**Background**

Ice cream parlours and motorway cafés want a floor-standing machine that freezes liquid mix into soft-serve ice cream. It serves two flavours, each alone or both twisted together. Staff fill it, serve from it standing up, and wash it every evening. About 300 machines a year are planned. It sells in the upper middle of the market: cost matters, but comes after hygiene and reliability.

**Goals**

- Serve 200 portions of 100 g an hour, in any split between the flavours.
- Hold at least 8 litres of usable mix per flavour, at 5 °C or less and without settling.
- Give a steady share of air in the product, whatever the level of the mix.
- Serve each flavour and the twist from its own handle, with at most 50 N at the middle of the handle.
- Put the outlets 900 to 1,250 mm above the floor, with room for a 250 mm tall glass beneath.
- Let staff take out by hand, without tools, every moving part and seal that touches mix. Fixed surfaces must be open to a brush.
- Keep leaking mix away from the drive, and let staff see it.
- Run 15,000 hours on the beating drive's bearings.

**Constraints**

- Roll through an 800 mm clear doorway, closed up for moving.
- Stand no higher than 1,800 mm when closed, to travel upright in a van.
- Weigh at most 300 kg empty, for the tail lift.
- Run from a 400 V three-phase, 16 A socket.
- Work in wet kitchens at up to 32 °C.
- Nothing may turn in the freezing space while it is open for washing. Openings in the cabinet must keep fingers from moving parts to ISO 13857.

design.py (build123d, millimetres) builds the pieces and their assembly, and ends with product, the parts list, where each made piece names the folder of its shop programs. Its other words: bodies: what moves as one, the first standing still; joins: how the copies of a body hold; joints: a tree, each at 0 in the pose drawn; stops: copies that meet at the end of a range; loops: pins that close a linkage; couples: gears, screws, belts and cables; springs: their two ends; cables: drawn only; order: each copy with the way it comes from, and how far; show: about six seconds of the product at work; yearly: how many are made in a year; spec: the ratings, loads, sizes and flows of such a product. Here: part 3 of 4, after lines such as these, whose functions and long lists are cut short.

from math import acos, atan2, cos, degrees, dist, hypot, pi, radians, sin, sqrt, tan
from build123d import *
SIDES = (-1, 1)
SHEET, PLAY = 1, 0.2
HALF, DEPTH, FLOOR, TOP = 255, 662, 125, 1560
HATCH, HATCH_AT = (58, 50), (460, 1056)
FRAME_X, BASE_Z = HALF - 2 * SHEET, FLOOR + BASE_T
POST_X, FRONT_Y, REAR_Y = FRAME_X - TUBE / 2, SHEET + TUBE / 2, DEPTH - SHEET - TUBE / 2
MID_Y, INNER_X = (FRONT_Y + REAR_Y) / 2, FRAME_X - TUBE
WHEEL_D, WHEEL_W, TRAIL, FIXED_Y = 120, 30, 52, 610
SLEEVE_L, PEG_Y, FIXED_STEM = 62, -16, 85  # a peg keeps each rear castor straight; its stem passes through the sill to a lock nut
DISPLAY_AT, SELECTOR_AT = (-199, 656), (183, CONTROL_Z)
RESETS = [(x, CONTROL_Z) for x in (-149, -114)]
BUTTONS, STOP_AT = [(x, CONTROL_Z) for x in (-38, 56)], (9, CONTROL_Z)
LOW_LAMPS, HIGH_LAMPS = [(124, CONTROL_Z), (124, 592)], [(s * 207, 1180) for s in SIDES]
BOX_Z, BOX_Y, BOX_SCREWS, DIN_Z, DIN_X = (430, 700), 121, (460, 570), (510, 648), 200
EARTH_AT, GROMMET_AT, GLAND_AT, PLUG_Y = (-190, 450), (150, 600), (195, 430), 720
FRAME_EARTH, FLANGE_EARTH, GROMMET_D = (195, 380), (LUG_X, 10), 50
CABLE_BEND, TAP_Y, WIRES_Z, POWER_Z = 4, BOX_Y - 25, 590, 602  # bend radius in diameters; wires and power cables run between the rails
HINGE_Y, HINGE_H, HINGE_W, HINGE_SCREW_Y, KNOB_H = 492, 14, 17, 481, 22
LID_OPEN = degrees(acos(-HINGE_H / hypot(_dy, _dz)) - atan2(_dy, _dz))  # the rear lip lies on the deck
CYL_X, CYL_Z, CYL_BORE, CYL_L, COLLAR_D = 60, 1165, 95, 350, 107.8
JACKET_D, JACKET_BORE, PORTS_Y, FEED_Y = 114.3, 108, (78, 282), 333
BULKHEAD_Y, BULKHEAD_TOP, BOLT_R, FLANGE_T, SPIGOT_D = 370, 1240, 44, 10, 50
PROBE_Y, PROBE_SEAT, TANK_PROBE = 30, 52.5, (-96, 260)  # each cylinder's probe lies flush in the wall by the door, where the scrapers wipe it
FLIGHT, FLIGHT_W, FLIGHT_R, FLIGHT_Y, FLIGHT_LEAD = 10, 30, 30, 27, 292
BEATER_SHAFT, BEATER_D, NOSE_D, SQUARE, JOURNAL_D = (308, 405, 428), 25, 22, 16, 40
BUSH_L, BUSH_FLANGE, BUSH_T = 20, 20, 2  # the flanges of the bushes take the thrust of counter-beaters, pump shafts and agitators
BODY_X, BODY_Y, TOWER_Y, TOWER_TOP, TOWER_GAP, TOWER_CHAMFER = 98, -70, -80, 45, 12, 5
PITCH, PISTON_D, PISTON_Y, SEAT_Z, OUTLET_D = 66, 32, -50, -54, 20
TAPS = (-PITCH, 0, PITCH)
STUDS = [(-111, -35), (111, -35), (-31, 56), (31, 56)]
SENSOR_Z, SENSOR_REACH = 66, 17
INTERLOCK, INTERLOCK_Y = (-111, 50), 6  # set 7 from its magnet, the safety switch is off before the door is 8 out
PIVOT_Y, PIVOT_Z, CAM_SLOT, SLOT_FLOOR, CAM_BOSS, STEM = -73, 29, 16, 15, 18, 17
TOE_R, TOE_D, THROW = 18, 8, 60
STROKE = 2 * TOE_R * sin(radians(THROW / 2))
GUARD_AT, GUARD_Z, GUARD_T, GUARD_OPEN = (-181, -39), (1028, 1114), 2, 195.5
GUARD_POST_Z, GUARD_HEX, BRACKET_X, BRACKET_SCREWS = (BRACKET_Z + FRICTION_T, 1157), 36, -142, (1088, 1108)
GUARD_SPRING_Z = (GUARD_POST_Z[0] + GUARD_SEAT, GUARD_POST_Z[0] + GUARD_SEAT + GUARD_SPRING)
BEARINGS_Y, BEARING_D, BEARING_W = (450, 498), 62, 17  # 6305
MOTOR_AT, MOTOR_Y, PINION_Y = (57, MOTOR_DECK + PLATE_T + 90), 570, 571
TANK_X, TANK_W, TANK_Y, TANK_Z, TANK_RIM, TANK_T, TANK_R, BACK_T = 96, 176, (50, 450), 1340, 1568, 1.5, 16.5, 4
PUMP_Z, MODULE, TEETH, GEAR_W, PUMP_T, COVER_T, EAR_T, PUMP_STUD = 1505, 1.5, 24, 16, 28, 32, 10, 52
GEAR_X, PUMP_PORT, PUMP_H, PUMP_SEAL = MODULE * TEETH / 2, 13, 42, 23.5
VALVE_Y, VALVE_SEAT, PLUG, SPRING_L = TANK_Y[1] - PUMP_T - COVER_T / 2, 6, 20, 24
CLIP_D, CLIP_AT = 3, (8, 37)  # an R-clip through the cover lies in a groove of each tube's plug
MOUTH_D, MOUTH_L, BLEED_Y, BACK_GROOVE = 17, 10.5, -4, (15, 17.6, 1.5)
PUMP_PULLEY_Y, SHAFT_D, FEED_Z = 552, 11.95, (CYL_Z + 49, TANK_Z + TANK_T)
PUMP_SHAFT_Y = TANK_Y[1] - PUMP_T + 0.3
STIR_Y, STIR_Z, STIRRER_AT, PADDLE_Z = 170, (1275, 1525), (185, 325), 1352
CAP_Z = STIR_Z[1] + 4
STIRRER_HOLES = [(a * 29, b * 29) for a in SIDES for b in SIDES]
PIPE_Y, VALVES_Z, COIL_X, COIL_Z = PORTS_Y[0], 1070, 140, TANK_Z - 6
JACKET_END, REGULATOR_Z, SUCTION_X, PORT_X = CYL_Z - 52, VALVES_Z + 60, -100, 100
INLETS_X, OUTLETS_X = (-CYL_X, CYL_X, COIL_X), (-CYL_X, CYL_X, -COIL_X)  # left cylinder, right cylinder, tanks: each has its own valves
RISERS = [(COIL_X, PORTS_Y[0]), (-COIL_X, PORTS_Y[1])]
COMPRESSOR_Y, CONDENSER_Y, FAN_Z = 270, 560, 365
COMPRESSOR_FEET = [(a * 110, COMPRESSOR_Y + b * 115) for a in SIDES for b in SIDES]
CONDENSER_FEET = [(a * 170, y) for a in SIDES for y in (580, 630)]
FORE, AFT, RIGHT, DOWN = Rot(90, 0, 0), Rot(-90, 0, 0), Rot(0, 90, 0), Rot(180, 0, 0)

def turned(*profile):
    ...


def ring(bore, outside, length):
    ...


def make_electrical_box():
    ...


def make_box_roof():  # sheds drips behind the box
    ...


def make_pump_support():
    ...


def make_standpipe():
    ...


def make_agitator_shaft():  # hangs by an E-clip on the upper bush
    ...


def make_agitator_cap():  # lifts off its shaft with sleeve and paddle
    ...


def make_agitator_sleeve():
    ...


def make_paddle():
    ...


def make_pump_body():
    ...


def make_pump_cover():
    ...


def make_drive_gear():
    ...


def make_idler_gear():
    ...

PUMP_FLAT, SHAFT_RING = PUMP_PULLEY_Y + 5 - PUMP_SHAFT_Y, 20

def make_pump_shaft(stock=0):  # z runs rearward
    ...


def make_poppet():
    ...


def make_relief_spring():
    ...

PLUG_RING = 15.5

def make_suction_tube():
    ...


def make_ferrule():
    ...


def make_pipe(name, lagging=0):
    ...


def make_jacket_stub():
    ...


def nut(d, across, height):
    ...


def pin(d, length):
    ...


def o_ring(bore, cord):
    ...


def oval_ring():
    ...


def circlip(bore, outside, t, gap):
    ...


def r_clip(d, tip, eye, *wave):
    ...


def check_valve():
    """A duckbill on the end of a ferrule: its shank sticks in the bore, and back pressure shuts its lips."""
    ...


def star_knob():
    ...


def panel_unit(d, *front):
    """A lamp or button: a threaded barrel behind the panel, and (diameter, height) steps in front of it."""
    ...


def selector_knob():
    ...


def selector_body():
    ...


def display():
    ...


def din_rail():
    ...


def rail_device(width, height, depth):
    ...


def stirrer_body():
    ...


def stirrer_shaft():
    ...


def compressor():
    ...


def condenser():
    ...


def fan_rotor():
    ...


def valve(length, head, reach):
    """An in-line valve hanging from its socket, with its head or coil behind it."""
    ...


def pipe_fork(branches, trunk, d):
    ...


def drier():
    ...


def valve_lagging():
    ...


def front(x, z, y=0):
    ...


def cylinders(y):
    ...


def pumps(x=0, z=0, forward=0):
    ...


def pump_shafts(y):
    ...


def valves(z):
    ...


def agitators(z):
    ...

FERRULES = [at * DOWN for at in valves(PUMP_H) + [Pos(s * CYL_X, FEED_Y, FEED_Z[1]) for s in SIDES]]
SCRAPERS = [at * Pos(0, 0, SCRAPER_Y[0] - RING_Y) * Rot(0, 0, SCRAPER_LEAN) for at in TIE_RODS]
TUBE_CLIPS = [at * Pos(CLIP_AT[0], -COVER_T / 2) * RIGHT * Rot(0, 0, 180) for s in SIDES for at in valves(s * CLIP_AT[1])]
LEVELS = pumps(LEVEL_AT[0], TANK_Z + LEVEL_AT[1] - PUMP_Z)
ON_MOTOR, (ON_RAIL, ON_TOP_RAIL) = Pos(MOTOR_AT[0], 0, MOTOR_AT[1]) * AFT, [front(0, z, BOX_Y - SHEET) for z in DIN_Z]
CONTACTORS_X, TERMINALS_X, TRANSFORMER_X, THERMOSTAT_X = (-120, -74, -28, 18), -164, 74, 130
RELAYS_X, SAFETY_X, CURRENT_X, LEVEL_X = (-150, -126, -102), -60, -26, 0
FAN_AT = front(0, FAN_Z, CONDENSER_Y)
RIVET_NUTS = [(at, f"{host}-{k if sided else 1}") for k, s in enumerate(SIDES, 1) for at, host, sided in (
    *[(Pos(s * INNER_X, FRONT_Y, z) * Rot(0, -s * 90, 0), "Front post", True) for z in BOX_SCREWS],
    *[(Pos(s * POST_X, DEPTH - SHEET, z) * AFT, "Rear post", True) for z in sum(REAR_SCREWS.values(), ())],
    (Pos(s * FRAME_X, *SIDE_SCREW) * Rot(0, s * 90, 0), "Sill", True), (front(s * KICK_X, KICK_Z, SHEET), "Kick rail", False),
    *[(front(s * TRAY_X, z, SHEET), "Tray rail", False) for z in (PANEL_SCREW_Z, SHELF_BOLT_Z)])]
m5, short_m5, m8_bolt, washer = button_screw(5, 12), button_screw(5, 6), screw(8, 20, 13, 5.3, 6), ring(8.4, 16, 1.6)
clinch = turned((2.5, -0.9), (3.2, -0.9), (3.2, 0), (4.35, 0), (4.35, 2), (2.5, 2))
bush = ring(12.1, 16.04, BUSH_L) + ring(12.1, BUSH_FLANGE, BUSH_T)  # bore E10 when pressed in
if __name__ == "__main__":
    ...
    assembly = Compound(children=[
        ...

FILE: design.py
        *[at * turned((0, -24), (4, -24), (4, 0), (7, 0), (7, 4), (2, 6), (2, 16), (0, 16)) for at in LEVELS],  # Level probe
        *[at * Pos(0, 0, -BACK_T - 4) * nut(8, 13, 4) for at in LEVELS],  # Sensor nut

        *[at * make_standpipe() for at in agitators(STIR_Z[0] + PLAY + BUSH_T)],  # Standpipe
        *[at * make_pump_support() for at in pump_shafts(TANK_Y[1] + BUSH_T)],  # Pump support
        *[at * Rot(a, 0, 0) * bush for z, a in ((STIR_Z[0] + PLAY, 0), (STIR_Z[1] - PLAY, 180)) for at in agitators(z)],  # Bush
        *[at * Rot(a, 0, 0) * bush for y, a in ((TANK_Y[1], 0), (PUMP_PULLEY_Y - PLAY, 180)) for at in pump_shafts(y)],  # Bush
        *[at * bush for at in cylinders(BEATER_SHAFT[0] - BUSH_T)],  # Bush
        *[at * make_agitator_shaft() for at in agitators(STIR_Z[0])],  # Agitator shaft
        *[at * circlip(9, 18.5, 1.1, 7.6) for at in agitators(STIR_Z[1])],  # Agitator clip
        *[at * make_agitator_cap() for at in agitators(CAP_Z)],  # Agitator cap
        *[at * make_agitator_sleeve() for at in agitators(PADDLE_Z - 3)],  # Agitator sleeve
        *[at * DOWN * make_paddle() for at in agitators(PADDLE_Z)],  # Paddle
        Pos(*STIRRER_AT, BULKHEAD_TOP) * stirrer_body(),  # Stirrer motor
        Pos(*STIRRER_AT, BULKHEAD_TOP) * stirrer_shaft(),  # Stirrer shaft
        *[Pos(*STIRRER_AT, BULKHEAD_TOP + 4) * Pos(x, y) * m5 for x, y in STIRRER_HOLES],  # Stirrer screw

        *[at * turned((0, 0), (4.5, 0), (4.5, 1.4), (4, 1.4), (4, 55), (0, 55)) for s in SIDES for at in pumps(s * PUMP_STUD)],  # Pump stud
        *[at * make_pump_body() for at in pumps()],  # Pump body
        *[at * make_pump_cover() for at in pumps(forward=PUMP_T)],  # Pump cover
        *[at * oval_ring() for at in pumps(forward=PUMP_T - 0.95)],  # Cover ring
        *[at * o_ring(30, 2) for at in pumps(-GEAR_X, forward=BACK_GROOVE[2] / 2)],  # Back ring
        *[at * star_knob() for s in SIDES for at in pumps(s * PUMP_STUD, forward=PUMP_T + EAR_T)],  # Pump knob
        *[at * make_pump_shaft() for at in pump_shafts(PUMP_SHAFT_Y)],  # Pump shaft
        *[at * o_ring(8, 2) for at in pump_shafts(PUMP_SHAFT_Y + SHAFT_RING)],  # Shaft ring
        *[at * make_drive_gear() for at in pumps(-GEAR_X, forward=PUMP_T - GEAR_W + 0.05)],  # Drive gear
        *[at * Rot(0, 0, 180 / TEETH) * make_idler_gear() for at in pumps(GEAR_X, forward=PUMP_T - GEAR_W + 0.05)],  # Idler gear
        *[at * ring(12.1, 14.04, 15) for at in pumps(GEAR_X, forward=PUMP_T - GEAR_W + 0.5)],  # Idler bush
        *[at * pin(12, 26) for at in pumps(GEAR_X, forward=1)],  # Idler pin
        *[at * make_poppet() for at in valves(VALVE_SEAT - 4)],  # Poppet
        *[at * make_relief_spring() for at in valves(PLUG - PUMP_H)],  # Relief spring
        *[at * make_suction_tube() for at in valves(-PUMP_H)],  # Suction tube
        *[at * make_ferrule() for at in FERRULES],  # Ferrule
        *[at * Pos(0, 0, PLUG_RING) * o_ring(12, 2) for at in FERRULES + valves(-PUMP_H)],  # Plug ring
        *[at * r_clip(CLIP_D, -28, (16, 14), (2, 11), (-10, 8.3), (-18, 10.5)) for at in TUBE_CLIPS],  # Tube clip
        *[at * Pos(0, 0, PLUG) * check_valve() for at in FERRULES[2:]],  # Check valve
        *[Pos(s * TANK_X, VALVE_Y) * Rot(0, 0, degrees(atan2(FEED_Y - VALVE_Y, s * (CYL_X - TANK_X)))) * make_pipe("Delivery tube") for s in SIDES],  # Delivery tube

        compressor(),  # Compressor
        condenser(),  # Condenser
        FAN_AT * fan_rotor(),  # Fan rotor
        *[Pos(x, y, FLOOR) * DOWN * m8_bolt for x, y in COMPRESSOR_FEET + CONDENSER_FEET],  # Foot bolt
        make_pipe("Tank coil"),  # Tank coil
        make_pipe("Suction line"),  # Suction line
        make_pipe("Suction line", lagging=9),  # Suction lagging
        make_pipe("Discharge line"),  # Discharge line
        make_pipe("Liquid line"),  # Liquid line
        *[Pos(s * CYL_X, y, VALVES_Z - 10) * make_jacket_stub() for y in PORTS_Y for s in SIDES],  # Jacket stub
        *[Pos(x, PIPE_Y, VALVES_Z) * valve(60, 44, 38) for x in INLETS_X],  # Expansion valve
        *[Pos(x, PIPE_Y, VALVES_Z) * valve_lagging() for x in INLETS_X],  # Valve lagging
        *[Pos(x, PIPE_Y, VALVES_Z - 60) * valve(70, 40, 70) for x in INLETS_X],  # Solenoid valve
        Pos(*RISERS[1], REGULATOR_Z) * Rot(0, 0, 90) * valve(60, 30, 65),  # Pressure regulator
        Pos(0, PIPE_Y, VALVES_Z - 130) * pipe_fork(INLETS_X, 0, 12),  # Liquid fork
        Pos(0, PORTS_Y[1], VALVES_Z) * pipe_fork(OUTLETS_X, SUCTION_X, 16),  # Suction fork
        Pos(0, PIPE_Y, VALVES_Z - 190) * drier(),  # Drier

        Pos(0, BOX_Y, 0) * AFT * make_electrical_box(),  # Electrical box
        Pos(0, 0, BOX_Z[1] + SHEET) * make_box_roof(),  # Box roof
        *[Pos(s * (INNER_X - SHEET), FRONT_Y, z) * Rot(0, -s * 90, 0) * m5 for z in BOX_SCREWS for s in SIDES],  # Box screw
        *[Pos(s * DIN_X, BOX_Y, z) * AFT * clinch for z in DIN_Z for s in SIDES],  # Clinch nut
        *[at * din_rail() for at in (ON_RAIL, ON_TOP_RAIL)],  # Mounting rail
        *[at * Pos(s * DIN_X, 0, 1) * short_m5 for at in (ON_RAIL, ON_TOP_RAIL) for s in SIDES],  # Rail screw
        ON_RAIL * Pos(TERMINALS_X, 0) * rail_device(42, 60, 60),  # Terminal block
        *[ON_RAIL * Pos(x, 0) * rail_device(45, 110, 90) for x in CONTACTORS_X],  # Contactor
        *[ON_TOP_RAIL * Pos(x, 0) * rail_device(22, 75, 70) for x in RELAYS_X],  # Relay
        ON_TOP_RAIL * Pos(SAFETY_X, 0) * rail_device(22, 75, 70),  # Safety relay
        ON_TOP_RAIL * Pos(CURRENT_X, 0) * rail_device(22, 75, 70),  # Current relay
        ON_TOP_RAIL * Pos(LEVEL_X, 0) * rail_device(22, 75, 70),  # Level relay
        ON_RAIL * Pos(TRANSFORMER_X, 0) * rail_device(66, 85, 80),  # Transformer
        ON_RAIL * Pos(THERMOSTAT_X, 0) * rail_device(44, 85, 62),  # Thermostat
        *[at * pin(5, 12) for at in (front(*EARTH_AT, BOX_Y), Pos(*FRAME_EARTH, FLOOR))],  # Earth stud
        *[at * nut(5, 8, 4.7) for at in (front(*EARTH_AT, BOX_Y - SHEET), Pos(*FRAME_EARTH, BASE_Z))],  # Earth nut
        front(*GROMMET_AT, BOX_Y) * turned((20, -3), (28, -3), (28, 0), (25, 0), (25, 1), (26.2, 1), (25, 5), (20, 5)),  # Grommet
        Pos(*GLAND_AT, FLOOR) * DOWN * turned((6, -12), (10, -12), (10, 0), (13, 0), (13, 22), (6, 22)),  # Cord gland
        Pos(*GLAND_AT, BASE_Z) * nut(20, 26, 5),  # Gland nut
        Pos(GLAND_AT[0], PLUG_Y, 28) * AFT * turned((0, 0), (14, 0), (24, 30), (24, 75), (28, 75), (28, 125), (0, 125)),  # Mains plug
        front(*DISPLAY_AT) * display(),  # Display
        *[front(*at) * panel_unit(16, (20, 7), (12, 22)) for at in RESETS],  # Small button
        *[front(*at) * panel_unit(22, (29, 14), (24, 24)) for at in BUTTONS],  # Lit button
        front(*STOP_AT) * panel_unit(22, (26, 7)),  # Stop button
        *[front(*at) * panel_unit(16, (22, 3)) for at in LOW_LAMPS + HIGH_LAMPS],  # Lamp
        front(*SELECTOR_AT) * selector_body(),  # Selector
        front(*SELECTOR_AT) * selector_knob(),  # Selector knob
        *[front(*at, SHEET + 5) * nut(16, 20, 5) for at in RESETS + LOW_LAMPS + HIGH_LAMPS],  # Small ring nut
        *[front(*at, SHEET + 5) * nut(22, 27, 5) for at in BUTTONS + [STOP_AT, SELECTOR_AT]],  # Large ring nut
    ])


# ---------------------------------------------------------------- product
X, Y, Z = (1, 0, 0), (0, 1, 0), (0, 0, 1)
WEST, NEAR, BELOW = (-1, 0, 0), (0, -1, 0), (0, 0, -1)
HANDS, LEVERS = ("left", "right"), ("left", "middle", "right")


def n(name, *numbers):
    return [f"{name}-{k}" for k in numbers or (1,)]


def every(name, count=2):
    return n(name, *range(1, count + 1))


def nth(k, *names):
    return [f"{name}-{k}" for name in names]


def made(material, finish, *names):
    return {name: {"folder": name.lower().replace(" ", "_").replace("-", "_"), "material": material, "finish": finish} for name in names}


def bought(what, finish, material, grams, **more):
    return {"bought": what, "finish": finish, "material": material, "grams": grams, **more}


def thread(male, d, pitch, start, end):
    return {"male": male, "d": d, "pitch": pitch, "from": start, "to": end}


def axial(male, d, pitch, z0, z1, places=((0, 0),)):
    return [thread(male, d, pitch, [x, y, z0], [x, y, z1]) for x, y in places]


def control(what, d, finish):
    return bought(what, finish, "PC", 30, threads=axial(True, d, 1, 0, -40))


def joined(kind, ones, others):
    return [[a, b, kind] for a, b in zip(ones, others * len(ones) if len(others) == 1 else others)]


def put(copies, way=None, travel=0):
    return {"put": copies, "from": way, "travel": travel} if way else {"put": copies}


def each(copies, way, travel):
    return [put([copy], way, travel) for copy in copies]


def lead(copies, *moves):
    return {"put": copies, "path": moves}


def aside(name, steps, *moves):
    return [{"group": name, "steps": steps}, lead(["@" + name], *moves)]


def hinge(name, at, axis, on="frame", **more):
    return {"name": name, "type": "hinge", "on": on, "moves": name, "at": at, "axis": axis, **more}


def cable(d, finish, *corners):
    """Straight runs from corner to corner, joined by bends."""
    points = [Vector(c) for c in corners]
    ways = [(b - a).normalized() for a, b in zip(points, points[1:])]
    through = [["frame", points[0], ways[0]]]
    for corner, a, b in zip(points[1:], ways, ways[1:]):
        setback = CABLE_BEND * d * tan(radians(a.get_angle(b)) / 2)
        through += [["frame", corner - a * setback, a], ["frame", corner + b * setback, b]]
    return {"d": d, "finish": finish, "through": through + [["frame", points[-1], ways[-1]]]}


STEEL, INOX, POM, BRUSHED, BLACK = "mild steel S235", "stainless steel 304", "acetal (POM)", "stainless steel", "black plastic"
PIECES = {
    **made(STEEL, "grey paint", "Base plate", "Front post", "Rear post", "Sill", "Kick rail", "Tray rail", "Side rail", "Cross rail", "Motor plate",
           "Bulkhead", "Flange lug", "Stirrer shelf", "Drawer guide", "Castor sleeve"),
    **made(INOX, BRUSHED, "Deck", "Left panel", "Right panel", "Lower rear panel", "Upper rear panel", "Control panel", "Front panel", "Header",
           "Side cover", "Drawer", "Drawer front", "Shelf", "Grid", "Hinge rod", "Cylinder", "Jacket", "Cylinder end", "Front flange", "Feed pipe",
           "Beater shaft", "Spider", "Beater ring", "Flight", "Counter-beater", "Guard", "Guard floor", "Guard arm", "Guard post", "Guard pin",
           "Guard bracket", "Left tank", "Right tank", "Tank front", "Tank back", "Standpipe", "Pump support", "Agitator shaft", "Agitator cap",
           "Agitator sleeve", "Paddle", "Pump cover", "Relief spring", "Ferrule", "Delivery tube", "Tie rod", "Counter-beater pin",
           "Guard spring"),
    **made("stainless steel 303", BRUSHED, "Door stud", "Pivot rod"),
    **made("stainless steel 420", BRUSHED, "Drive gear", "Idler gear", "Pump shaft", "Cam", "Lever stem"),
    **made("silicone", "black rubber", "Cage seal"),
    **made("rubber NBR", "black rubber", "Lip seal"),
    **made("steel C45", "blackened steel", "Long shaft", "Short shaft", "Spacer", "End plate", "Motor pulley"),
    **made("aluminium 6061-T6", "aluminium", "Housing", "Takeoff pulley", "Small pulley"),
    **made("cast iron", "cast iron", "Large pulley"),
    **made("galvanised steel DX51D", "zinc steel", "Electrical box", "Box roof"),
    **made("copper", "copper", "Tank coil", "Suction line", "Discharge line", "Liquid line", "Jacket stub"),
    **made(POM, "white plastic", "Door", "Piston", "Middle piston", "Beater bearing", "Pump body", "Poppet", "Suction tube", "Hinge block", "Scraper"),
    **made(POM, BLACK, "Star nut", "Rod knob"),
    **made("ABS", "white plastic", "Lid", "Lid knob", "Basin"),
    **made("bakelite", BLACK, "Grip"),
    **{name: {"bought": "ISO7380 M5x12", "finish": BRUSHED} for name in
       ("Front screw", "Side screw", "Rear screw", "Deck screw", "Hinge screw", "Stirrer screw", "Box screw")},
    **{name: {"bought": "ISO7380 M5x6", "finish": BRUSHED} for name in ("Header screw", "Rail screw", "Earth screw")},
    **{name: {"bought": size} for name, size in {
        "Clinch nut": "CLINCH M5", "Shelf bolt": "ISO4017 M5x16", "Lid buffer": "FOOT 10x3", "Bracket screw": "ISO7380 M6x20",
        "Housing screw": "ISO4762 M8x30", "Castor nut": "ISO7040 M12", "Switch nut": "ISO4035 M12x1", "End bolt": "ISO4017 M10x25",
        "Motor bolt": "ISO4017 M8x30", "Motor nut": "ISO7040 M8", "Set screw": "ISO4026 M5x8", "Foot bolt": "ISO4017 M8x20",
        "Earth stud": "STUD M5x12", "Earth nut": "ISO4032 M5", "Washer": "ISO7089 M8", "Lug bolt": "ISO4017 M8x16", "Key screw": "ISO4026 M5x5",
        "Sensor nut": "ISO4035 M8x1"}.items()},
    "Guard screw": {"bought": "ISO4762 M6x25", "material": INOX, "finish": BRUSHED},
    "Agitator clip": {"bought": "DIN6799 9", "material": "stainless spring steel 301", "finish": BRUSHED},
    "Guard washer": bought("washer ISO 7093 6.4 x 18, stainless", BRUSHED, INOX, 3),
    "Friction washer": bought("plastic washer 12.5 x 30 x 2", "white plastic", "PA6", 1),
    **{name: bought("sealed ball bearing 6305-2RS, 25 x 62 x 17", "steel", "bearing steel 100Cr6", 115) for name in ("Outer ring", "Inner ring")},
    "Idler pin": bought("dowel pin ISO 8734 12 x 26, hardened stainless", BRUSHED, "stainless steel 420", 23),
    **{name: {"bought": size, "material": "silicone"} for name, size in
       {"Door ring": "ORING 98x3.5", "Piston ring": "ORING 26x3", "Shaft ring": "ORING 8x2", "Plug ring": "ORING 12x2", "Back ring": "ORING 30x2"}.items()},
    "Cover ring": bought("O-ring 67 x 2.5, laid in an oval groove", "black rubber", "silicone", 1),
    "Check valve": bought("flanged duckbill valve 10, food grade", "white rubber", "silicone", 1),
    "Weld nut": bought("weld nut DIN 929 M12", "steel", STEEL, 14, threads=axial(False, 12, 1.75, 0, 10)),
    "Header nut": bought("weld nut DIN 929 M5, stainless A2", BRUSHED, INOX, 2, threads=axial(False, 5, 0.8, -0.7, 3.3)),
    "Castor head": bought("swivel castor 120, 150 kg, M12 stem", "zinc steel", STEEL, 80, threads=axial(True, 12, 1.75, FLOOR, FLOOR + 15)),
    "Swivel fork": bought("swivel castor 120, 150 kg, M12 stem", "zinc steel", STEEL, 330),
    "Front wheel": bought("swivel castor 120, 150 kg, M12 stem", "grey plastic", "PA6", 300),
    "Fixed fork": bought("fixed castor 120, 150 kg, M12 stem and locating peg", "zinc steel", STEEL, 360,
                         threads=axial(True, 12, 1.75, FLOOR + FIXED_STEM - 30, FLOOR + FIXED_STEM)),
    "Rear wheel": bought("fixed castor 120, 150 kg, M12 stem and locating peg", "grey plastic", "PA6", 300),
    "Cylinder foam": bought("closed-cell polyurethane foam, poured in place behind removable forms", "#d9c98a plastic", "foam", 400),
    "Tank foam": bought("closed-cell polyurethane foam, poured in place behind removable forms", "#d9c98a plastic", "foam", 200),
    "Suction lagging": bought("self-adhesive closed-cell insulating tape, wound 9 thick", "black rubber", "foam", 50),
    "Valve lagging": bought("self-adhesive closed-cell insulating tape, wound 11 thick", "black rubber", "foam", 5),
    "Sensor": bought("magnetic proximity switch M8 x 50, 1.1 mT, 24 V", BRUSHED, INOX, 15, threads=axial(True, 8, 1, 0, 50)),
    "Magnet": bought("slotted actuating magnet M8 x 16, sealed in stainless", BRUSHED, INOX, 5, threads=axial(True, 8, 1.25, 16, 0)),
    "Door switch": bought("coded magnetic safety switch M12 x 50, two channels, on within 8, off beyond 15, 24 V", BRUSHED, INOX, 35,
                          threads=axial(True, 12, 1, 0, 50)),
    "Door magnet": bought("coded actuator M8 x 16 for the safety switch, sealed, slotted head", BRUSHED, INOX, 6, threads=axial(True, 8, 1.25, 0, -14)),
    "Cylinder probe": bought("NTC temperature probe M8 x 1 with sealing face, its flush tip insulated by a PEEK sleeve", BRUSHED, INOX, 10,
                             threads=axial(True, 8, 1, 0, CYL_BORE / 2 - PROBE_SEAT)),
    "Level probe": bought("conductive level probe M8 x 1, insulated, with sealing face", BRUSHED, INOX, 12, threads=axial(True, 8, 1, 0, -24)),
    "Tank probe": bought("NTC surface temperature probe", BRUSHED, INOX, 5),
    "Rivet nut": bought("countersunk rivet nut M5", "zinc steel", STEEL, 2, threads=axial(False, 5, 0.8, -4, -11)),
    "Rod clip": bought("R-clip 2 mm, stainless", BRUSHED, "stainless spring steel 301", 2, flexible=True),
    "Tube clip": bought("R-clip 3 mm, stainless", BRUSHED, "stainless spring steel 301", 6, flexible=True),
    "Circlip": bought("circlip DIN 472 62 x 2", "blackened steel", "spring steel", 11, flexible=True),
    "Long key": bought("key DIN 6885 A 8 x 7 x 100", "steel", "steel C45", 39),
    "Short key": bought("key DIN 6885 A 8 x 7 x 28", "steel", "steel C45", 12),
    "Link pulley": bought("flanged toothed pulley HTD 8M, 34 teeth, 30 wide, bored 25 and keyed", "steel", "steel C45", 1300),
    "Plain link pulley": bought("toothed pulley HTD 8M without flanges, 34 teeth, 30 wide, bored 25 and keyed", "steel", "steel C45", 1250),
    "Motor": bought("three-phase motor 400 V 1.5 kW 1400 rpm, B3", "blue paint", "aluminium A380", 15000),
    "Motor shaft": bought("three-phase motor 400 V 1.5 kW 1400 rpm, B3", "steel", "steel C45", 200),
    "Main belt": bought("ribbed belt 16 PJ 1168", "black rubber", "rubber CR", 110),
    "Link belt": bought("high-torque toothed belt 512-8M-30", "black rubber", "rubber CR", 80),
    "Pump belt": bought("elastic flat belt 1050 x 11 x 2", "black rubber", "rubber NBR", 30),
    "Agitator belt": bought("elastic flat belt 830 x 11 x 2", "black rubber", "rubber NBR", 25),
    "Bush": bought("flanged bush 12 x 16 x 20, flange 20 x 2, food grade", "white plastic", POM, 3),
    "Idler bush": bought("plain bush 12 x 14 x 15, food grade", "white plastic", POM, 1),
    "Stirrer motor": bought("three-phase gear motor 400 V 15 W 60 rpm", "grey paint", "aluminium A380", 1900, threads=axial(False, 5, 0.8, 0, -12, STIRRER_HOLES)),
    "Stirrer shaft": bought("three-phase gear motor 400 V 15 W 60 rpm", "steel", "steel C45", 50),
    "Pump stud": bought("weld stud ISO 13918 M8 x 55, stainless", BRUSHED, INOX, 20, threads=axial(True, 8, 1.25, 55, 5)),
    "Pump knob": bought("star knob 32, M8", BLACK, "PA6", 15, threads=axial(False, 8, 1.25, 0, 20)),
    "Compressor": bought("semi-hermetic compressor 400 V 1.5 kW on rubber feet, with pressure switch", "dark green paint", "cast iron", 70000,
                         threads=axial(False, 8, 1.25, BASE_Z, BASE_Z + 20, COMPRESSOR_FEET)),
    "Condenser": bought("finned condenser 5 kW with fan 400 V 130 W", "dark grey paint", "copper", 16000,
                        threads=axial(False, 8, 1.25, BASE_Z, BASE_Z + 20, CONDENSER_FEET)),
    "Fan rotor": bought("finned condenser 5 kW with fan 400 V 130 W", "black paint", "aluminium 5052-H32", 700),
    "Expansion valve": bought("thermostatic expansion valve with bulb, 12 mm solder ends", "brass", "brass CW617N", 300),
    "Solenoid valve": bought("refrigerant solenoid valve 24 V 10 W, 12 mm solder ends", "brass", "brass CW617N", 350),
    "Pressure regulator": bought("evaporating pressure regulator, set for -3 C, 12 mm solder ends", "brass", "brass CW617N", 400),
    "Liquid fork": bought("copper header, 12 to 3 x 12", "copper", "copper", 200),
    "Suction fork": bought("copper header, 3 x 12 to 16", "copper", "copper", 200),
    "Drier": bought("filter-drier with sight glass, 12 mm solder ends", "copper", "copper", 400),
    "Mounting rail": bought("top-hat rail EN 60715 35 x 7.5", "zinc steel", "steel DC01", 140),
    "Terminal block": bought("mains terminal block with fuses, 5 pole 400 V 16 A", "grey plastic", "PA6 V0", 150),
    "Contactor": bought("contactor with overload relay 400 V 9 A, coil 24 V", "grey plastic", "PA6 V0", 450),
    "Relay": bought("plug-in relay 24 V 10 A on socket", "blue plastic", "PC V0", 80),
    "Safety relay": bought("two-channel safety relay 24 V", "yellow plastic", "PC V0", 150),
    "Current relay": bought("motor current relay 24 V with two set points: product firm, beater overloaded", "grey plastic", "PC V0", 120),
    "Level relay": bought("level relay for two probes, 24 V", "grey plastic", "PC V0", 120),
    "Transformer": bought("control transformer with rectifier and fuse, 400 V to 24 V 100 VA", "grey plastic", "PA6 V0", 1900),

    "Thermostat": bought("thermostat and timer with three probes and three outputs, 24 V", "grey plastic", "PC V0", 200),
    "Grommet": bought("grommet for a 50 hole", "black rubber", "rubber EPDM", 6),
    "Cord gland": bought("cable gland M20", BLACK, "PA6", 12, threads=axial(True, 20, 1.5, 0, -12)),
    "Mains plug": bought("plug IEC 60309 400 V 16 A, 5 pole", "red plastic", "PA6 V0", 170),
    "Gland nut": bought("gland lock nut M20", BLACK, "PA6", 3, threads=axial(False, 20, 1.5, 0, 5)),
    "Display": bought("panel thermometer 48 x 24 with spring clips, 24 V", BLACK, "ABS", 40),
    "Small button": control("push button 16 mm, 24 V", 16, BLACK),
    "Lit button": control("lit push button 22 mm, 24 V", 22, "green plastic"),
    "Stop button": control("push button 22 mm, 24 V", 22, "red plastic"),
    "Lamp": control("indicator lamp 16 mm, 24 V", 16, "orange plastic"),
    "Selector": control("rotary selector 22 mm, 4 positions, 24 V", 22, BLACK),
    "Selector knob": bought("rotary selector 22 mm, 4 positions, 24 V", BLACK, "PC", 15),
    "Small ring nut": bought("ring nut M16 x 1", BLACK, "PA6", 1, threads=axial(False, 16, 1, 0, 5)),
    "Large ring nut": bought("ring nut M22 x 1", BLACK, "PA6", 2, threads=axial(False, 22, 1, 0, 5)),
}
for _name, _threads in {
    "Door stud": axial(True, 8, 1.25, -11, -2) + axial(True, 8, 1.25, 44, 20),
    "Front flange": axial(False, 8, 1.25, 0, FLANGE_T, STUDS),
    "Star nut": axial(False, 8, 1.25, 0, 24),
    "Lever stem": axial(True, 8, 1.25, -10.5, -2) + axial(True, 10, 1.5, STEM + 22, STEM + 3),
    "Cam": axial(False, 8, 1.25, CAM_BOSS, CAM_BOSS - 12.5),
    "Grip": axial(False, 10, 1.5, 0, 26),
    "Pivot rod": axial(True, 6, 1, BODY_X + PLAY + 14, BODY_X + PLAY + 2),
    "Rod knob": axial(False, 6, 1, 0, 15.5),
}.items():
    PIECES[_name]["threads"] = _threads

# Stems, studs, end bolts and set screws are fitted with thread locker, and panel screws with toothed washers that earth the panels;
# neither is listed as a join or a piece
# The feed pipes' welds to the tanks come after the rest is passivated, and are pickled by hand
POSTS = every("Front post") + every("Rear post")
RAIL_DEVICES = (n("Terminal block") + every("Contactor", 4) + nth(1, "Transformer", "Thermostat"),
                every("Relay", 3) + nth(1, "Safety relay", "Current relay", "Level relay"))
FLIGHTS, TIES, BLADES = ([n(name, 2 * k - 1, 2 * k) for k in (1, 2)] for name in ("Flight", "Tie rod", "Scraper"))
BEATER = [nth(k, "Beater shaft", "Spider", "Beater ring", "Lip seal") + FLIGHTS[k - 1] + TIES[k - 1] + BLADES[k - 1] + n("Bush", k + 8) for k in (1, 2)]
LINK_PULLEYS = nth(1, "Link pulley", "Plain link pulley")
PISTON_SETS = [n("Piston", 1) + n("Piston ring", 1, 2), nth(1, "Middle piston", "Cage seal"), n("Piston", 2) + n("Piston ring", 3, 4)]

BODIES = {
    "frame": n("Base plate"),
    "lid": nth(1, "Lid", "Lid knob"),
    "guard": nth(1, "Guard", "Guard floor", "Guard arm", "Guard post"),
    "drawer": nth(1, "Drawer", "Drawer front"),
    "selector": n("Selector knob"),
    "fan": n("Fan rotor"),
    "motor": nth(1, "Motor shaft", "Motor pulley", "Key screw"),
    "stirrer": n("Stirrer shaft") + nth(5, "Small pulley", "Set screw"),
    "left beater": BEATER[0] + n("Inner ring", 1, 3)
    + nth(1, "Long shaft", "Long key", "Spacer", "Link pulley", "Takeoff pulley", "Large pulley", "End plate", "End bolt"),
    "right beater": BEATER[1] + n("Inner ring", 2, 4) + nth(1, "Short shaft", "Short key", "Plain link pulley") + nth(2, "Spacer", "End plate", "End bolt"),
}
JOINS = [
    *joined("weld", every("Weld nut") + every("Castor sleeve") + POSTS + every("Sill") + n("Kick rail"), n("Base plate")),
    *[[rail, f"Front post-{k}", "weld"] for rail in nth(1, "Tray rail", "Cross rail") for k in (1, 2)],
    *[[rail, f"Rear post-{k}", "weld"] for rail in n("Cross rail", 2, 3) for k in (1, 2)],
    *[[rail, post, "weld"] for k in (1, 2) for rail in n("Side rail", k, k + 2, k + 4) for post in nth(k, "Front post", "Rear post")],
    *joined("weld", n("Side rail", 1, 2), n("Motor plate")), *joined("weld", n("Side rail", 3, 4), n("Bulkhead")),
    *joined("weld", n("Side rail", 3, 4), n("Drawer guide")), ["Stirrer shelf-1", "Bulkhead-1", "weld"],
    *joined("weld", n("Side rail", 1, 2) + n("Motor plate"), n("Cross rail", 4)), *joined("weld", every("Flange lug", 4), every("Front post") * 2),
    *[[f"Rivet nut-{k}", host, "crimp"] for k, (_, host) in enumerate(RIVET_NUTS, 1)], ["Earth stud-2", "Base plate-1", "press"],
    ["Tank probe-1", "Left tank-1", "glue"], ["Box roof-1", "Electrical box-1", "weld"],  # the roof is spot-welded
    *joined("weld", every("Header nut"), n("Header")),  # projection-welded
    *joined("press", every("Clinch nut", 4) + n("Earth stud"), n("Electrical box")),
    ["Side cover-1", "Left panel-1", "glue"], ["Drawer front-1", "Drawer-1", "weld"], ["Basin-1", "Shelf-1", "rests"], ["Grid-1", "Shelf-1", "rests"],
    ["Lid knob-1", "Lid-1", "glue"], *joined("press", every("Hinge block"), n("Hinge rod")), *joined("glue", every("Lid buffer"), n("Deck")),
    ["Rod clip-1", "Pivot rod-1", "clamp"],
    *joined("weld", nth(1, "Guard floor", "Guard arm"), n("Guard")), ["Guard arm-1", "Guard post-1", "weld"], ["Guard pin-1", "Guard bracket-1", "weld"],
    *joined("solder", nth(1, "Left tank", "Right tank", "Pressure regulator") + n("Expansion valve", 3), n("Tank coil")),
    *joined("solder", every("Jacket stub", 4), every("Jacket") * 2), *joined("solder", every("Jacket stub"), every("Expansion valve")),
    *joined("solder", n("Jacket stub", 3, 4) + n("Pressure regulator"), n("Suction fork")),
    *joined("solder", every("Solenoid valve", 3), every("Expansion valve", 3)), *joined("solder", every("Solenoid valve", 3) + n("Drier"), n("Liquid fork")),
    *joined("glue", every("Valve lagging", 3), every("Expansion valve", 3)), ["Suction lagging-1", "Suction line-1", "glue"],
    *joined("solder", nth(1, "Drier", "Condenser"), n("Liquid line")), *joined("solder", nth(1, "Suction fork", "Compressor"), n("Suction line")),
    *joined("solder", nth(1, "Compressor", "Condenser"), n("Discharge line")),
    *joined("glue", every("Jacket"), n("Cylinder foam")), *joined("glue", nth(1, "Left tank", "Right tank"), n("Tank foam")),
    *joined("snap", RAIL_DEVICES[0], n("Mounting rail", 1)), *joined("snap", RAIL_DEVICES[1], n("Mounting rail", 2)),
    ["Display-1", "Control panel-1", "snap"],
]
JOINTS = [
    hinge("lid", (0, HINGE_Y, TOP + HINGE_H), WEST, range=[0, LID_OPEN], holds_by="hand"),  # its weight keeps it on either stop
    hinge("guard", (*GUARD_AT, GUARD_POST_Z[0]), BELOW, range=[0, GUARD_OPEN], holds_by=nth(1, "Friction washer", "Guard post")),
    hinge("selector", (SELECTOR_AT[0], 0, SELECTOR_AT[1]), Y, holds_by=nth(1, "Selector knob", "Selector")),
    hinge("fan", (0, CONDENSER_Y, FAN_Z), Y),
    hinge("motor", (MOTOR_AT[0], MOTOR_Y, MOTOR_AT[1]), Y),
    hinge("stirrer", (*STIRRER_AT, BULKHEAD_TOP), Z),
    {"name": "drawer", "type": "slide", "on": "frame", "moves": "drawer", "at": (0, *HATCH_AT), "axis": X, "range": [0, 360], "comes_out": True},
]
STOPS = [{"joint": "lid", "at": 0, "between": ["Lid-1", "Lid buffer-1"]}, {"joint": "lid", "at": LID_OPEN, "between": ["Lid-1", "Deck-1"]},
         {"joint": "guard", "at": 0, "between": ["Guard-1", "Door-1"]},
         {"joint": "guard", "at": GUARD_OPEN, "between": ["Guard-1", "Front panel-1"]}]
COUPLES = [{"follows": "left beater", "drive": "motor", "between": ["Large pulley-1", "Motor pulley-1"], "belt": "Main belt-1"},
           {"follows": "right beater", "drive": "left beater", "between": LINK_PULLEYS[::-1], "belt": "Link belt-1"}]
LOOPS = []
SPRINGS = [{"copy": "Guard spring-1", "from": ["guard", (*GUARD_AT, GUARD_SPRING_Z[0])], "to": ["frame", (*GUARD_AT, GUARD_SPRING_Z[1])]}]

for k, (hand, x, parts) in enumerate(zip(LEVERS, TAPS, PISTON_SETS), 1):
    lever, piston = f"{hand} lever", f"{hand} piston"
    BODIES |= {lever: nth(k, "Cam", "Lever stem", "Grip"), piston: parts + n("Magnet", k)}
    JOINTS += [hinge(lever, (x, PIVOT_Y, CYL_Z + PIVOT_Z), X, range=[0, THROW], holds_by=[parts[1], "Door-1"]),
               {"name": piston, "type": "slide", "on": "frame", "moves": piston, "at": (x, PISTON_Y, CYL_Z), "axis": Z, "range": [0, STROKE]}]
    LOOPS += [{"between": [piston, lever], "type": "slot", "along": Y, "axis": X,
               "at": (x, PIVOT_Y + TOE_R * cos(radians(THROW / 2)), CYL_Z + PIVOT_Z - STROKE / 2)}]
    STOPS += [{"joint": lever, "at": 0, "between": [parts[0], "Door-1"]}, {"joint": lever, "at": THROW, "between": [f"Cam-{k}", "Door-1"]}]

for k, (hand, s) in enumerate(zip(HANDS, SIDES), 1):
    x, tank = s * TANK_X, f"{hand.title()} tank-1"
    pump, idler, poppet, agitator, castor = (f"{hand} {name}" for name in ("pump", "idler", "poppet", "agitator", "castor"))
    BODIES |= {
        pump: nth(k, "Pump shaft", "Shaft ring", "Drive gear", "Small pulley", "Set screw"),
        idler: nth(k, "Idler gear", "Idler bush"), poppet: n("Poppet", k), castor: n("Swivel fork", k),
        agitator: nth(k, "Agitator shaft", "Agitator clip", "Agitator cap", "Agitator sleeve", "Paddle") + nth(k + 2, "Small pulley", "Set screw"),
        f"{hand} front wheel": n("Front wheel", k), f"{hand} rear wheel": n("Rear wheel", k),
    }
    JOINS += [
        *joined("weld", nth(k, "Jacket", "Cylinder end", "Feed pipe") + n("Front flange"), n("Cylinder", k)),
        [f"Lip seal-{k}", f"Beater shaft-{k}", "press"], [f"Spider-{k}", f"Beater shaft-{k}", "weld"],
        [f"Bush-{k + 8}", f"Beater shaft-{k}", "press"], [f"Idler bush-{k}", f"Idler gear-{k}", "press"],
        *[[bar, end, "weld"] for bar in FLIGHTS[k - 1] + TIES[k - 1] for end in nth(k, "Spider", "Beater ring")],
        *[[flight, tie, "weld"] for flight in FLIGHTS[k - 1] for tie in TIES[k - 1]], *joined("snap", BLADES[k - 1], TIES[k - 1]),
        [f"Counter-beater pin-{k}", f"Counter-beater-{k}", "weld"], [f"Agitator cap-{k}", f"Agitator shaft-{k}", "rests"],
        *joined("clamp", n("Tube clip", k, k + 2), n("Pump cover", k)), [f"Check valve-{k}", f"Ferrule-{k + 2}", "press"],
        *joined("weld", nth(k, "Tank front", "Tank back", "Standpipe", "Feed pipe") + n("Deck"), [tank]),
        *joined("weld", n("Pump support", k) + n("Pump stud", k, k + 2), n("Tank back", k)),
        *joined("press", n("Bush", k, k + 2), n("Standpipe", k)), *joined("press", n("Bush", k + 4, k + 6), n("Pump support", k)),
        *joined("weld", nth(k, "Agitator cap", "Paddle"), n("Agitator sleeve", k)),
        *joined("weld", n("Ferrule", k, k + 2), n("Delivery tube", k)), [f"Idler pin-{k}", f"Pump body-{k}", "press"],
        *joined("press", n("Inner ring", k, k + 2), n(("Long shaft", "Short shaft")[k - 1])),
    ]
    JOINTS += [
        hinge(f"{hand} beater", (s * CYL_X, BEARINGS_Y[0], CYL_Z), Y),
        hinge(pump, (x - GEAR_X, TANK_Y[1], PUMP_Z), Y), hinge(idler, (x + GEAR_X, TANK_Y[1] - PUMP_T, PUMP_Z), Y),
        hinge(agitator, (x, STIR_Y, STIR_Z[1]), Z), hinge(castor, (s * POST_X, FRONT_Y, FLOOR), Z),
        hinge(f"{hand} front wheel", (s * POST_X, FRONT_Y - TRAIL, WHEEL_D / 2), X, on=castor),
        hinge(f"{hand} rear wheel", (s * POST_X, FIXED_Y, WHEEL_D / 2), X),
        {"name": poppet, "type": "slide", "on": "frame", "moves": poppet, "at": (x, VALVE_Y, PUMP_Z), "axis": BELOW, "range": [0, 4], "holds_by": "load"},
    ]
    COUPLES += [
        {"follows": pump, "drive": "left beater", "between": [f"Small pulley-{k}", "Takeoff pulley-1"], "belt": "Pump belt-1"},
        {"follows": idler, "drive": pump, "ratio": -1, "between": nth(k, "Idler gear", "Drive gear")},
        {"follows": agitator, "drive": "stirrer", "between": n("Small pulley", k + 2, 5), "belt": "Agitator belt-1"},
    ]
    SPRINGS += [{"copy": f"Relief spring-{k}", "from": ["frame", (x, VALVE_Y, PUMP_Z - PUMP_H + PLUG)], "to": [poppet, (x, VALVE_Y, PUMP_Z + VALVE_SEAT - 4)]}]


def tap_of(x, height, run=WIRES_Z, rail=0):
    """The terminals of a device on a rail, and the corner above or below them where its cable turns into the run at that height."""
    return [(x, TAP_Y, DIN_Z[rail] + height / 2 * (1 if run > DIN_Z[rail] else -1)), (x, TAP_Y, run)]


def relay_tap(x):
    return tap_of(x, 75, rail=1)


def loom(z=WIRES_Z, y=170):
    """Along the run, and out through the grommet."""
    return [(GROMMET_AT[0], TAP_Y, z), (GROMMET_AT[0], y, z)]


RISER = [(190, 170, 760), (190, 170, 1000)]
FROM_THERMOSTAT = tap_of(THERMOSTAT_X + 14, 85) + [(THERMOSTAT_X + 14, 170, WIRES_Z)]
FROM_EARTH = [(EARTH_AT[0], BOX_Y - 9, EARTH_AT[1]), (EARTH_AT[0], TAP_Y, EARTH_AT[1])]
CABLES = [
    cable(11, "black rubber", (GLAND_AT[0], PLUG_Y, 28), (*GLAND_AT, 28), (*GLAND_AT, 160), (195, 190, 450),
          *loom(POWER_Z, 190)[::-1], *tap_of(TERMINALS_X, 60, POWER_Z)[::-1]),
    cable(3, "#9acd32 plastic", *tap_of(TERMINALS_X, 60, EARTH_AT[1]), *FROM_EARTH[::-1]),
    *[cable(6, BLACK, *tap_of(TERMINALS_X - 8, 60), *tap_of(x, h)[::-1]) for x, h in [(x, 110) for x in CONTACTORS_X] + [(TRANSFORMER_X, 85)]],
    cable(4, "red plastic", *tap_of(TRANSFORMER_X, 85, EARTH_AT[1]), *tap_of(THERMOSTAT_X, 85, EARTH_AT[1])[::-1]),
    *[cable(4, "red plastic", *tap_of(TRANSFORMER_X, 85), *relay_tap(x)[::-1]) for x in (*RELAYS_X, SAFETY_X, CURRENT_X, LEVEL_X)],
    # The beaters' contactor is fed through the safety relay and the current relay, which also ends the freezing when the product is firm
    *[cable(4, "red plastic", *relay_tap(a), *relay_tap(b)[::-1]) for a, b in ((LEVEL_X, RELAYS_X[0]), (RELAYS_X[0], CURRENT_X), (CURRENT_X, SAFETY_X))],
    *[cable(4, "red plastic", *relay_tap(a), *tap_of(b, 110)[::-1]) for a, b in zip((SAFETY_X, RELAYS_X[1], RELAYS_X[1], RELAYS_X[2]), CONTACTORS_X)],
    cable(4, "red plastic", *relay_tap(CURRENT_X), *tap_of(THERMOSTAT_X, 85)[::-1]),
    cable(3, BLACK, *tap_of(CONTACTORS_X[0], 110), *relay_tap(CURRENT_X)[::-1]),
    *[cable(4, "red plastic", (x, deep, z - 5), (x, deep + 17, z - 5), (x, deep + 17, min(z - 42, WIRES_Z)), *relay_tap(RELAYS_X[0])[::-1])
      for (x, z), deep in [(at, 40) for at in RESETS + BUTTONS + LOW_LAMPS + [STOP_AT]] + [(SELECTOR_AT, 60), (DISPLAY_AT, 45)]],
    *[cable(3, "#9acd32 plastic", *FROM_EARTH, (EARTH_AT[0], TAP_Y, WIRES_Z), *loom(), *way) for way in (
        RISER + [(170, 430, 1000), (MOTOR_AT[0] + 55, 430, 1000)], [(205, 190, 450), (*FRAME_EARTH, 190), (*FRAME_EARTH, FLOOR + 12)],
        RISER + [(190, 90, 1150), *[(FLANGE_EARTH[0], y, CYL_Z + FLANGE_EARTH[1]) for y in (40, SHEET + FLANGE_T + 2.5)]])],
    *[cable(3, "grey plastic", *FROM_THERMOSTAT, *RISER, *way) for way in (
        *[[(190, 40, 1050), (s * CYL_X, PROBE_Y, 1055), (s * CYL_X, PROBE_Y, CYL_Z - PROBE_SEAT - 20)] for s in SIDES],
        [(205, 230, 1295), (*TANK_PROBE, 1295), (*TANK_PROBE, TANK_Z - 6)])],
    *[cable(2, "copper", (a, PIPE_Y + 38, VALVES_Z - 30), (a, PIPE_Y + 70, VALVES_Z - 25), (b, PORTS_Y[1] - 45, VALVES_Z - 15), (b, PORTS_Y[1] - 6, z))
      for a, b, z in zip(INLETS_X, OUTLETS_X, (VALVES_Z + 10, VALVES_Z + 10, REGULATOR_Z + 10))],  # capillaries; their bulbs are left out
    cable(9, "grey plastic", *tap_of(CONTACTORS_X[0], 110, POWER_Z), *loom(POWER_Z), *RISER, (MOTOR_AT[0], 360, 1000), (MOTOR_AT[0], 410, 1000)),
    cable(9, "grey plastic", *tap_of(CONTACTORS_X[1], 110, POWER_Z), *loom(POWER_Z, 160), (140, 205, 520), (-110, 205, 520),
          (-110, COMPRESSOR_Y, 430), (-110, COMPRESSOR_Y, 390)),
    cable(6, "grey plastic", *tap_of(CONTACTORS_X[2], 110), *loom(), (60, 390, 470), (0, 420, FAN_Z), (0, CONDENSER_Y - 110, FAN_Z)),
    cable(6, "grey plastic", *tap_of(CONTACTORS_X[3], 110), *loom(), *RISER, (*STIRRER_AT, 1070), (*STIRRER_AT, BULKHEAD_TOP - 135)),
    *[cable(5, "grey plastic", *FROM_THERMOSTAT, RISER[0], (190, 180, VALVES_Z - 95), (x, 180, VALVES_Z - 95), (x, PIPE_Y + 70, VALVES_Z - 95))
      for x in INLETS_X],
    *[cable(4, "grey plastic", *relay_tap(relay), *loom(), *RISER, (190, 40, 1265), (x, y + 68, 1265), (x, y + 68, CYL_Z + z), (x, y + 50, CYL_Z + z))
      for relay, x, y, z in [(RELAYS_X[0], x, -SENSOR_REACH, SENSOR_Z) for x in TAPS] + [(SAFETY_X, INTERLOCK[0], INTERLOCK_Y, INTERLOCK[1])]],
    *[cable(3, "grey plastic", *relay_tap(LEVEL_X), *loom(), *RISER, (210, 240, 1290), (210, 495, 1300),
            (at * Pos(0, 0, -45)).position, (at * Pos(0, 0, -24)).position) for at in LEVELS],
    *[cable(4, "grey plastic", *relay_tap(LEVEL_X), *loom(), *RISER, (x, 190, 1055), (x, 70, z), (x, 40, z)) for x, z in HIGH_LAMPS],
]

UP, OUT = (0, 0, 400), (0, -700, 0)
ORDER = [
    # frame
    put(n("Base plate")), put(every("Weld nut") + every("Castor sleeve"), Z, 20), put(POSTS, Z, 30), put(every("Sill"), Z, 1500), put(n("Kick rail"), NEAR, 50),
    put(nth(1, "Tray rail", "Cross rail"), NEAR, 50), put(n("Cross rail", 2, 3), Y, 50),
    put(n("Side rail", 1, 3, 5), WEST, 50), put(n("Side rail", 2, 4, 6), X, 50), put(every("Flange lug", 4), NEAR, 50),
    lead(n("Cross rail", 4), (0, 0, -50), (0, 200, 0)),
    *[lead(n(name), (0, 0, 10), (600, 0, 0)) for name in ("Motor plate", "Drawer guide", "Bulkhead")], lead(n("Stirrer shelf"), (0, 0, 10), (150, 0, 0)),
    *[lead(n("Rivet nut", k), (at * Pos(0, 0, 15)).position - at.position, *[OUT] * host.startswith("Front post"))
      for k, (at, host) in enumerate(RIVET_NUTS, 1)],
    put(n("Earth stud", 2), BELOW, 20), lead(n("Earth nut", 2), (0, 0, 80), (150, 0, 0)),
    put(nth(1, "Castor head", "Swivel fork", "Front wheel"), BELOW, 30), put(nth(2, "Castor head", "Swivel fork", "Front wheel"), BELOW, 30),
    *[step for k, s in enumerate(SIDES, 1) for step in (put(nth(k, "Fixed fork", "Rear wheel"), BELOW, 100), lead(n("Castor nut", k), (0, 0, 30), (s * 100, 0, 0)))],
    # cylinders and tanks
    *aside("cylinders", [
        put(n("Front flange")),
        *[step for k in (1, 2) for step in aside(f"cylinder {k}", [put(n("Cylinder", k)), put(n("Jacket", k), NEAR, 320), put(n("Cylinder end", k), Y, 20),
                                                                   put(n("Feed pipe", k), Z, 20), put(n("Jacket stub", k, k + 2), BELOW, 20)], (0, 30, 0))],
        put(every("Cylinder probe"), BELOW, 40), put(n("Earth screw"), Y, 20), put(every("Sensor", 3) + n("Door switch"), NEAR, 60),
        lead(every("Sensor nut", 3), (0, 25, 0), (0, 0, 60)), lead(n("Switch nut"), (0, 48, 0), (0, 0, 60))], OUT),
    *[lead(n(name, k, k + 2), (0, 40, 0), (s * 150, 0, 0)) for name in ("Washer", "Lug bolt") for k, s in enumerate(SIDES, 1)],
    put(every("Housing"), Y, 300), put(every("Housing screw", 8), Y, 300),
    *aside("deck", [
        put(n("Deck")),
        *[step for k, hand in enumerate(HANDS, 1) for step in aside(f"tank {k}", [
            put(n(f"{hand.title()} tank")), put(n("Tank front", k), NEAR, 20), put(n("Tank back", k), Y, 20), put(n("Pump support", k), Y, 20),
            lead(n("Pump stud", k, k + 2), (0, -10, 0), (0, 0, 100)), put(n("Standpipe", k), BELOW, 200)], (0, 0, -20))],
        put(n("Tank coil"), BELOW, 100), put(n("Tank probe"), BELOW, 20)], (0, 0, 550)),
    put(every("Deck screw"), Y, 20), lead(every("Level probe"), (0, -30, 0), UP), put(n("Sensor nut", 4, 5), Y, 250),
    # refrigeration
    lead(n("Pressure regulator"), (0, 0, -15), (-200, 0, 0)), lead(n("Suction fork"), (0, 0, -15), (0, -400, 0)),
    *[lead(copies, (0, 0, -15), (0, -200, 0)) for copies in (every("Expansion valve", 3), every("Solenoid valve", 3), n("Liquid fork"))],
    lead(n("Drier"), (0, 0, -15), (0, 100, 0), (0, 0, 70), (-300, 0, 0)),
    lead(n("Suction line"), (0, 0, -295), (0, -520, 0)), put(n("Compressor"), Y, 600), lead(n("Liquid line"), (0, 0, -15), (-300, 0, 0)),
    lead(n("Discharge line"), (0, 0, 15), (0, 500, 0)), put(nth(1, "Condenser", "Fan rotor"), Y, 250), put(every("Foot bolt", 8), BELOW, 30),

    {"put": nth(1, "Cylinder foam", "Tank foam"), "in_place": "poured"}, {"put": n("Suction lagging") + every("Valve lagging", 3), "in_place": "wound"},
    # drives
    *[step for k, shaft in enumerate(("Long", "Short"), 1) for step in aside(f"spindle {k}", [
        put(n(f"{shaft} shaft")), put(nth(k, "Inner ring", "Outer ring"), Y, 170), put(n("Spacer", k), Y, 170),
        put(nth(k + 2, "Inner ring", "Outer ring"), Y, 170), put(n(f"{shaft} key"), X, 20)], (0, 300, 0))],
    put(every("Circlip"), Y, 200),
    *aside("link drive", [put(LINK_PULLEYS), {"put": n("Link belt"), "in_place": "wound"}], (0, 200, 0)),  # endless
    *each(nth(2, "End plate", "End bolt"), Y, 200),
    *each(nth(1, "Takeoff pulley", "Large pulley", "End plate", "End bolt"), Y, 200),
    *aside("motor unit", [put(nth(1, "Motor", "Motor shaft")), put(n("Motor pulley"), Y, 60), put(n("Key screw"), X, 20)], (0, 0, 1), (0, 450, 0)),
    *[lead(copies, (0, 0, -100), (0, 400, 0)) for copies in (n("Washer", 5, 6, 7, 8), every("Motor bolt", 4))],
    lead(n("Washer", 9, 10), (0, 0, 14), (-300, 0, 0)), lead(n("Washer", 11, 12), (0, 0, 14), (300, 0, 0)),
    lead(n("Motor nut", 1, 2), (0, 0, 12), (-300, 0, 0)), lead(n("Motor nut", 3, 4), (0, 0, 12), (300, 0, 0)),
    put(n("Bush", 3, 4), Z, 100), lead(n("Bush", 1), (0, 0, -25), (-200, 0, 0)), lead(n("Bush", 2), (0, 0, -25), (200, 0, 0)),
    lead(n("Bush", 5, 6), (0, -70, 0), UP), put(n("Bush", 7, 8), Y, 150),
    lead(nth(1, "Stirrer motor", "Stirrer shaft"), (0, 0, -40), (150, 0, 0)), lead(every("Stirrer screw", 4), (0, 0, 15), (150, 0, 0)),
    lead(n("Small pulley", 5), (0, 0, 30), (150, 0, 0)), put(n("Set screw", 5), X, 100),
    lead(n("Small pulley", 3), (-200, 0, 0)), lead(n("Small pulley", 4), (200, 0, 0)),
    *[step for k in (1, 2) for step in (
        *aside(f"agitator shaft {k}", [put(n("Agitator shaft", k)), put(n("Agitator clip", k), WEST, 20)], UP),
        *aside(f"agitator {k}", [put(n("Agitator sleeve", k)), put(n("Agitator cap", k), Z, 20), put(n("Paddle", k), BELOW, 30)], UP))],
    put(n("Set screw", 3), X, 30), put(n("Set screw", 4), X, 200),
    # pumps
    *[step for k in (1, 2) for step in (
        *aside(f"pump shaft {k}", [put(n("Pump shaft", k)), put(n("Shaft ring", k), NEAR, 30)], (0, -170, 0), UP),
        lead(n("Small pulley", k), (0, 40, 0), (0, 0, -60), (0, 150, 0)), put(n("Set screw", k), X, 30),
        *aside(f"pump body {k}", [put(n("Pump body", k)), put(n("Idler pin", k), NEAR, 40), put(n("Cover ring", k), NEAR, 10),
                                  put(n("Back ring", k), Y, 10)], (0, -60, 0), UP),
        lead(n("Drive gear", k), (0, -60, 0), UP),
        *aside(f"idler {k}", [put(n("Idler gear", k)), put(n("Idler bush", k), NEAR, 20)], (0, -60, 0), UP),
        *aside(f"pump cover {k}", [
            put(n("Pump cover", k)), put(n("Poppet", k), BELOW, 60), put(n("Relief spring", k), BELOW, 60),
            *aside(f"suction {k}", [put(n("Suction tube", k)), put(n("Plug ring", k + 4), Z, 15)], (0, 0, -30)),
            put(n("Tube clip", k), NEAR, 40)], (0, -35, 0), UP),
        lead(n("Pump knob", k, k + 2), (0, -25, 0), UP),
        *aside(f"delivery {k}", [put(n("Delivery tube", k)), put(n("Ferrule", k, k + 2), BELOW, 20), put(n("Plug ring", k, k + 2), BELOW, 15),
                                 put(n("Check valve", k), BELOW, 10)], UP),
        lead(n("Tube clip", k + 2), (0, -30, 0), (0, 0, 5), (SIDES[k - 1] * 25, 0, 0), UP))],
    *[{"put": n(name), "in_place": "wound"} for name in ("Pump belt", "Main belt", "Agitator belt")],  # endless, laid over their pulleys
    # electrics
    *aside("box", [put(n("Electrical box")), put(n("Box roof"), Z, 20), put(every("Clinch nut", 4) + n("Earth stud") + n("Grommet"), Y, 20),
                   put(n("Earth nut"), NEAR, 150), put(every("Mounting rail"), NEAR, 150), put(every("Rail screw", 4), NEAR, 150),
                   put(sum(RAIL_DEVICES, []), NEAR, 150)], OUT),
    lead(n("Box screw", 1, 3), (15, 0, 0), OUT), lead(n("Box screw", 2, 4), (-15, 0, 0), OUT),
    put(n("Cord gland"), BELOW, 30), put(n("Mains plug"), Y, 30), lead(n("Gland nut"), (0, 0, 80), (150, 0, 0)),
    # panels and lid
    put(every("Hinge block"), Z, 30), lead(every("Hinge screw"), (0, 0, -60), (0, 300, 0)), put(every("Lid buffer"), Z, 10),
    *aside("cover", [put(n("Lid")), put(n("Lid knob"), NEAR, 20)], (0, 0, 100)), put(n("Hinge rod"), X, 480),
    *aside("left side", [put(n("Left panel")), put(n("Side cover"), WEST, 10)], (-50, 0, 0)), put(n("Right panel"), X, 50),
    put(n("Side screw", 1), WEST, 20), put(n("Side screw", 2), X, 20),
    put(nth(1, "Lower rear panel", "Upper rear panel"), Y, 20), put(every("Rear screw", 10), Y, 20),
    *aside("controls", [
        put(n("Control panel")), put(n("Display") + every("Small button") + every("Lit button") + n("Stop button") + every("Lamp"), NEAR, 70),
        put(nth(1, "Selector", "Selector knob"), NEAR, 70), put(every("Small ring nut", 4) + every("Large ring nut", 4), Y, 70)], (0, -100, 0)),
    put(every("Front screw", 4), NEAR, 20),
    *aside("fascia", [put(n("Header")), put(every("Header nut"), Z, 10)], (0, 0, -14), (0, -100, 0)),
    *aside("facing", [put(n("Front panel")), put(n("Lamp", 3, 4), NEAR, 50), put(n("Small ring nut", 5, 6), Y, 50)], (0, -100, 0)),
    put(every("Door stud", 4), NEAR, 20), put(every("Header screw"), BELOW, 15),
    put(n("Shelf"), NEAR, 20), lead(every("Shelf bolt"), (0, -20, 0), (0, 0, -60)), put(n("Basin"), Z, 40), put(n("Grid"), Z, 20),
    *aside("leak drawer", [put(n("Drawer")), put(n("Drawer front"), X, 10)], (380, 0, 0)),
    # dispensing head
    *[step for k in (1, 2) for step in aside(f"beater {k}", [
        put(n("Beater shaft", k)), put(n("Spider", k), NEAR, 20), put(n("Flight", 2 * k - 1), NEAR, 30),
        {**put(n("Flight", 2 * k), NEAR, 340), "lead": FLIGHT_LEAD, "at": (SIDES[k - 1] * CYL_X, 0, CYL_Z)},
        put(n("Beater ring", k), NEAR, 40), put(TIES[k - 1][:1], BELOW, 20), put(TIES[k - 1][1:], Z, 20), put(n("Bush", k + 8), NEAR, 350),
        *[put([blade], (at * Pos(1, 0)).position - at.position, 30) for blade, at in zip(BLADES[k - 1], SCRAPERS[2 * k - 2:])],
        put(n("Lip seal", k), Y, 120)], OUT)],
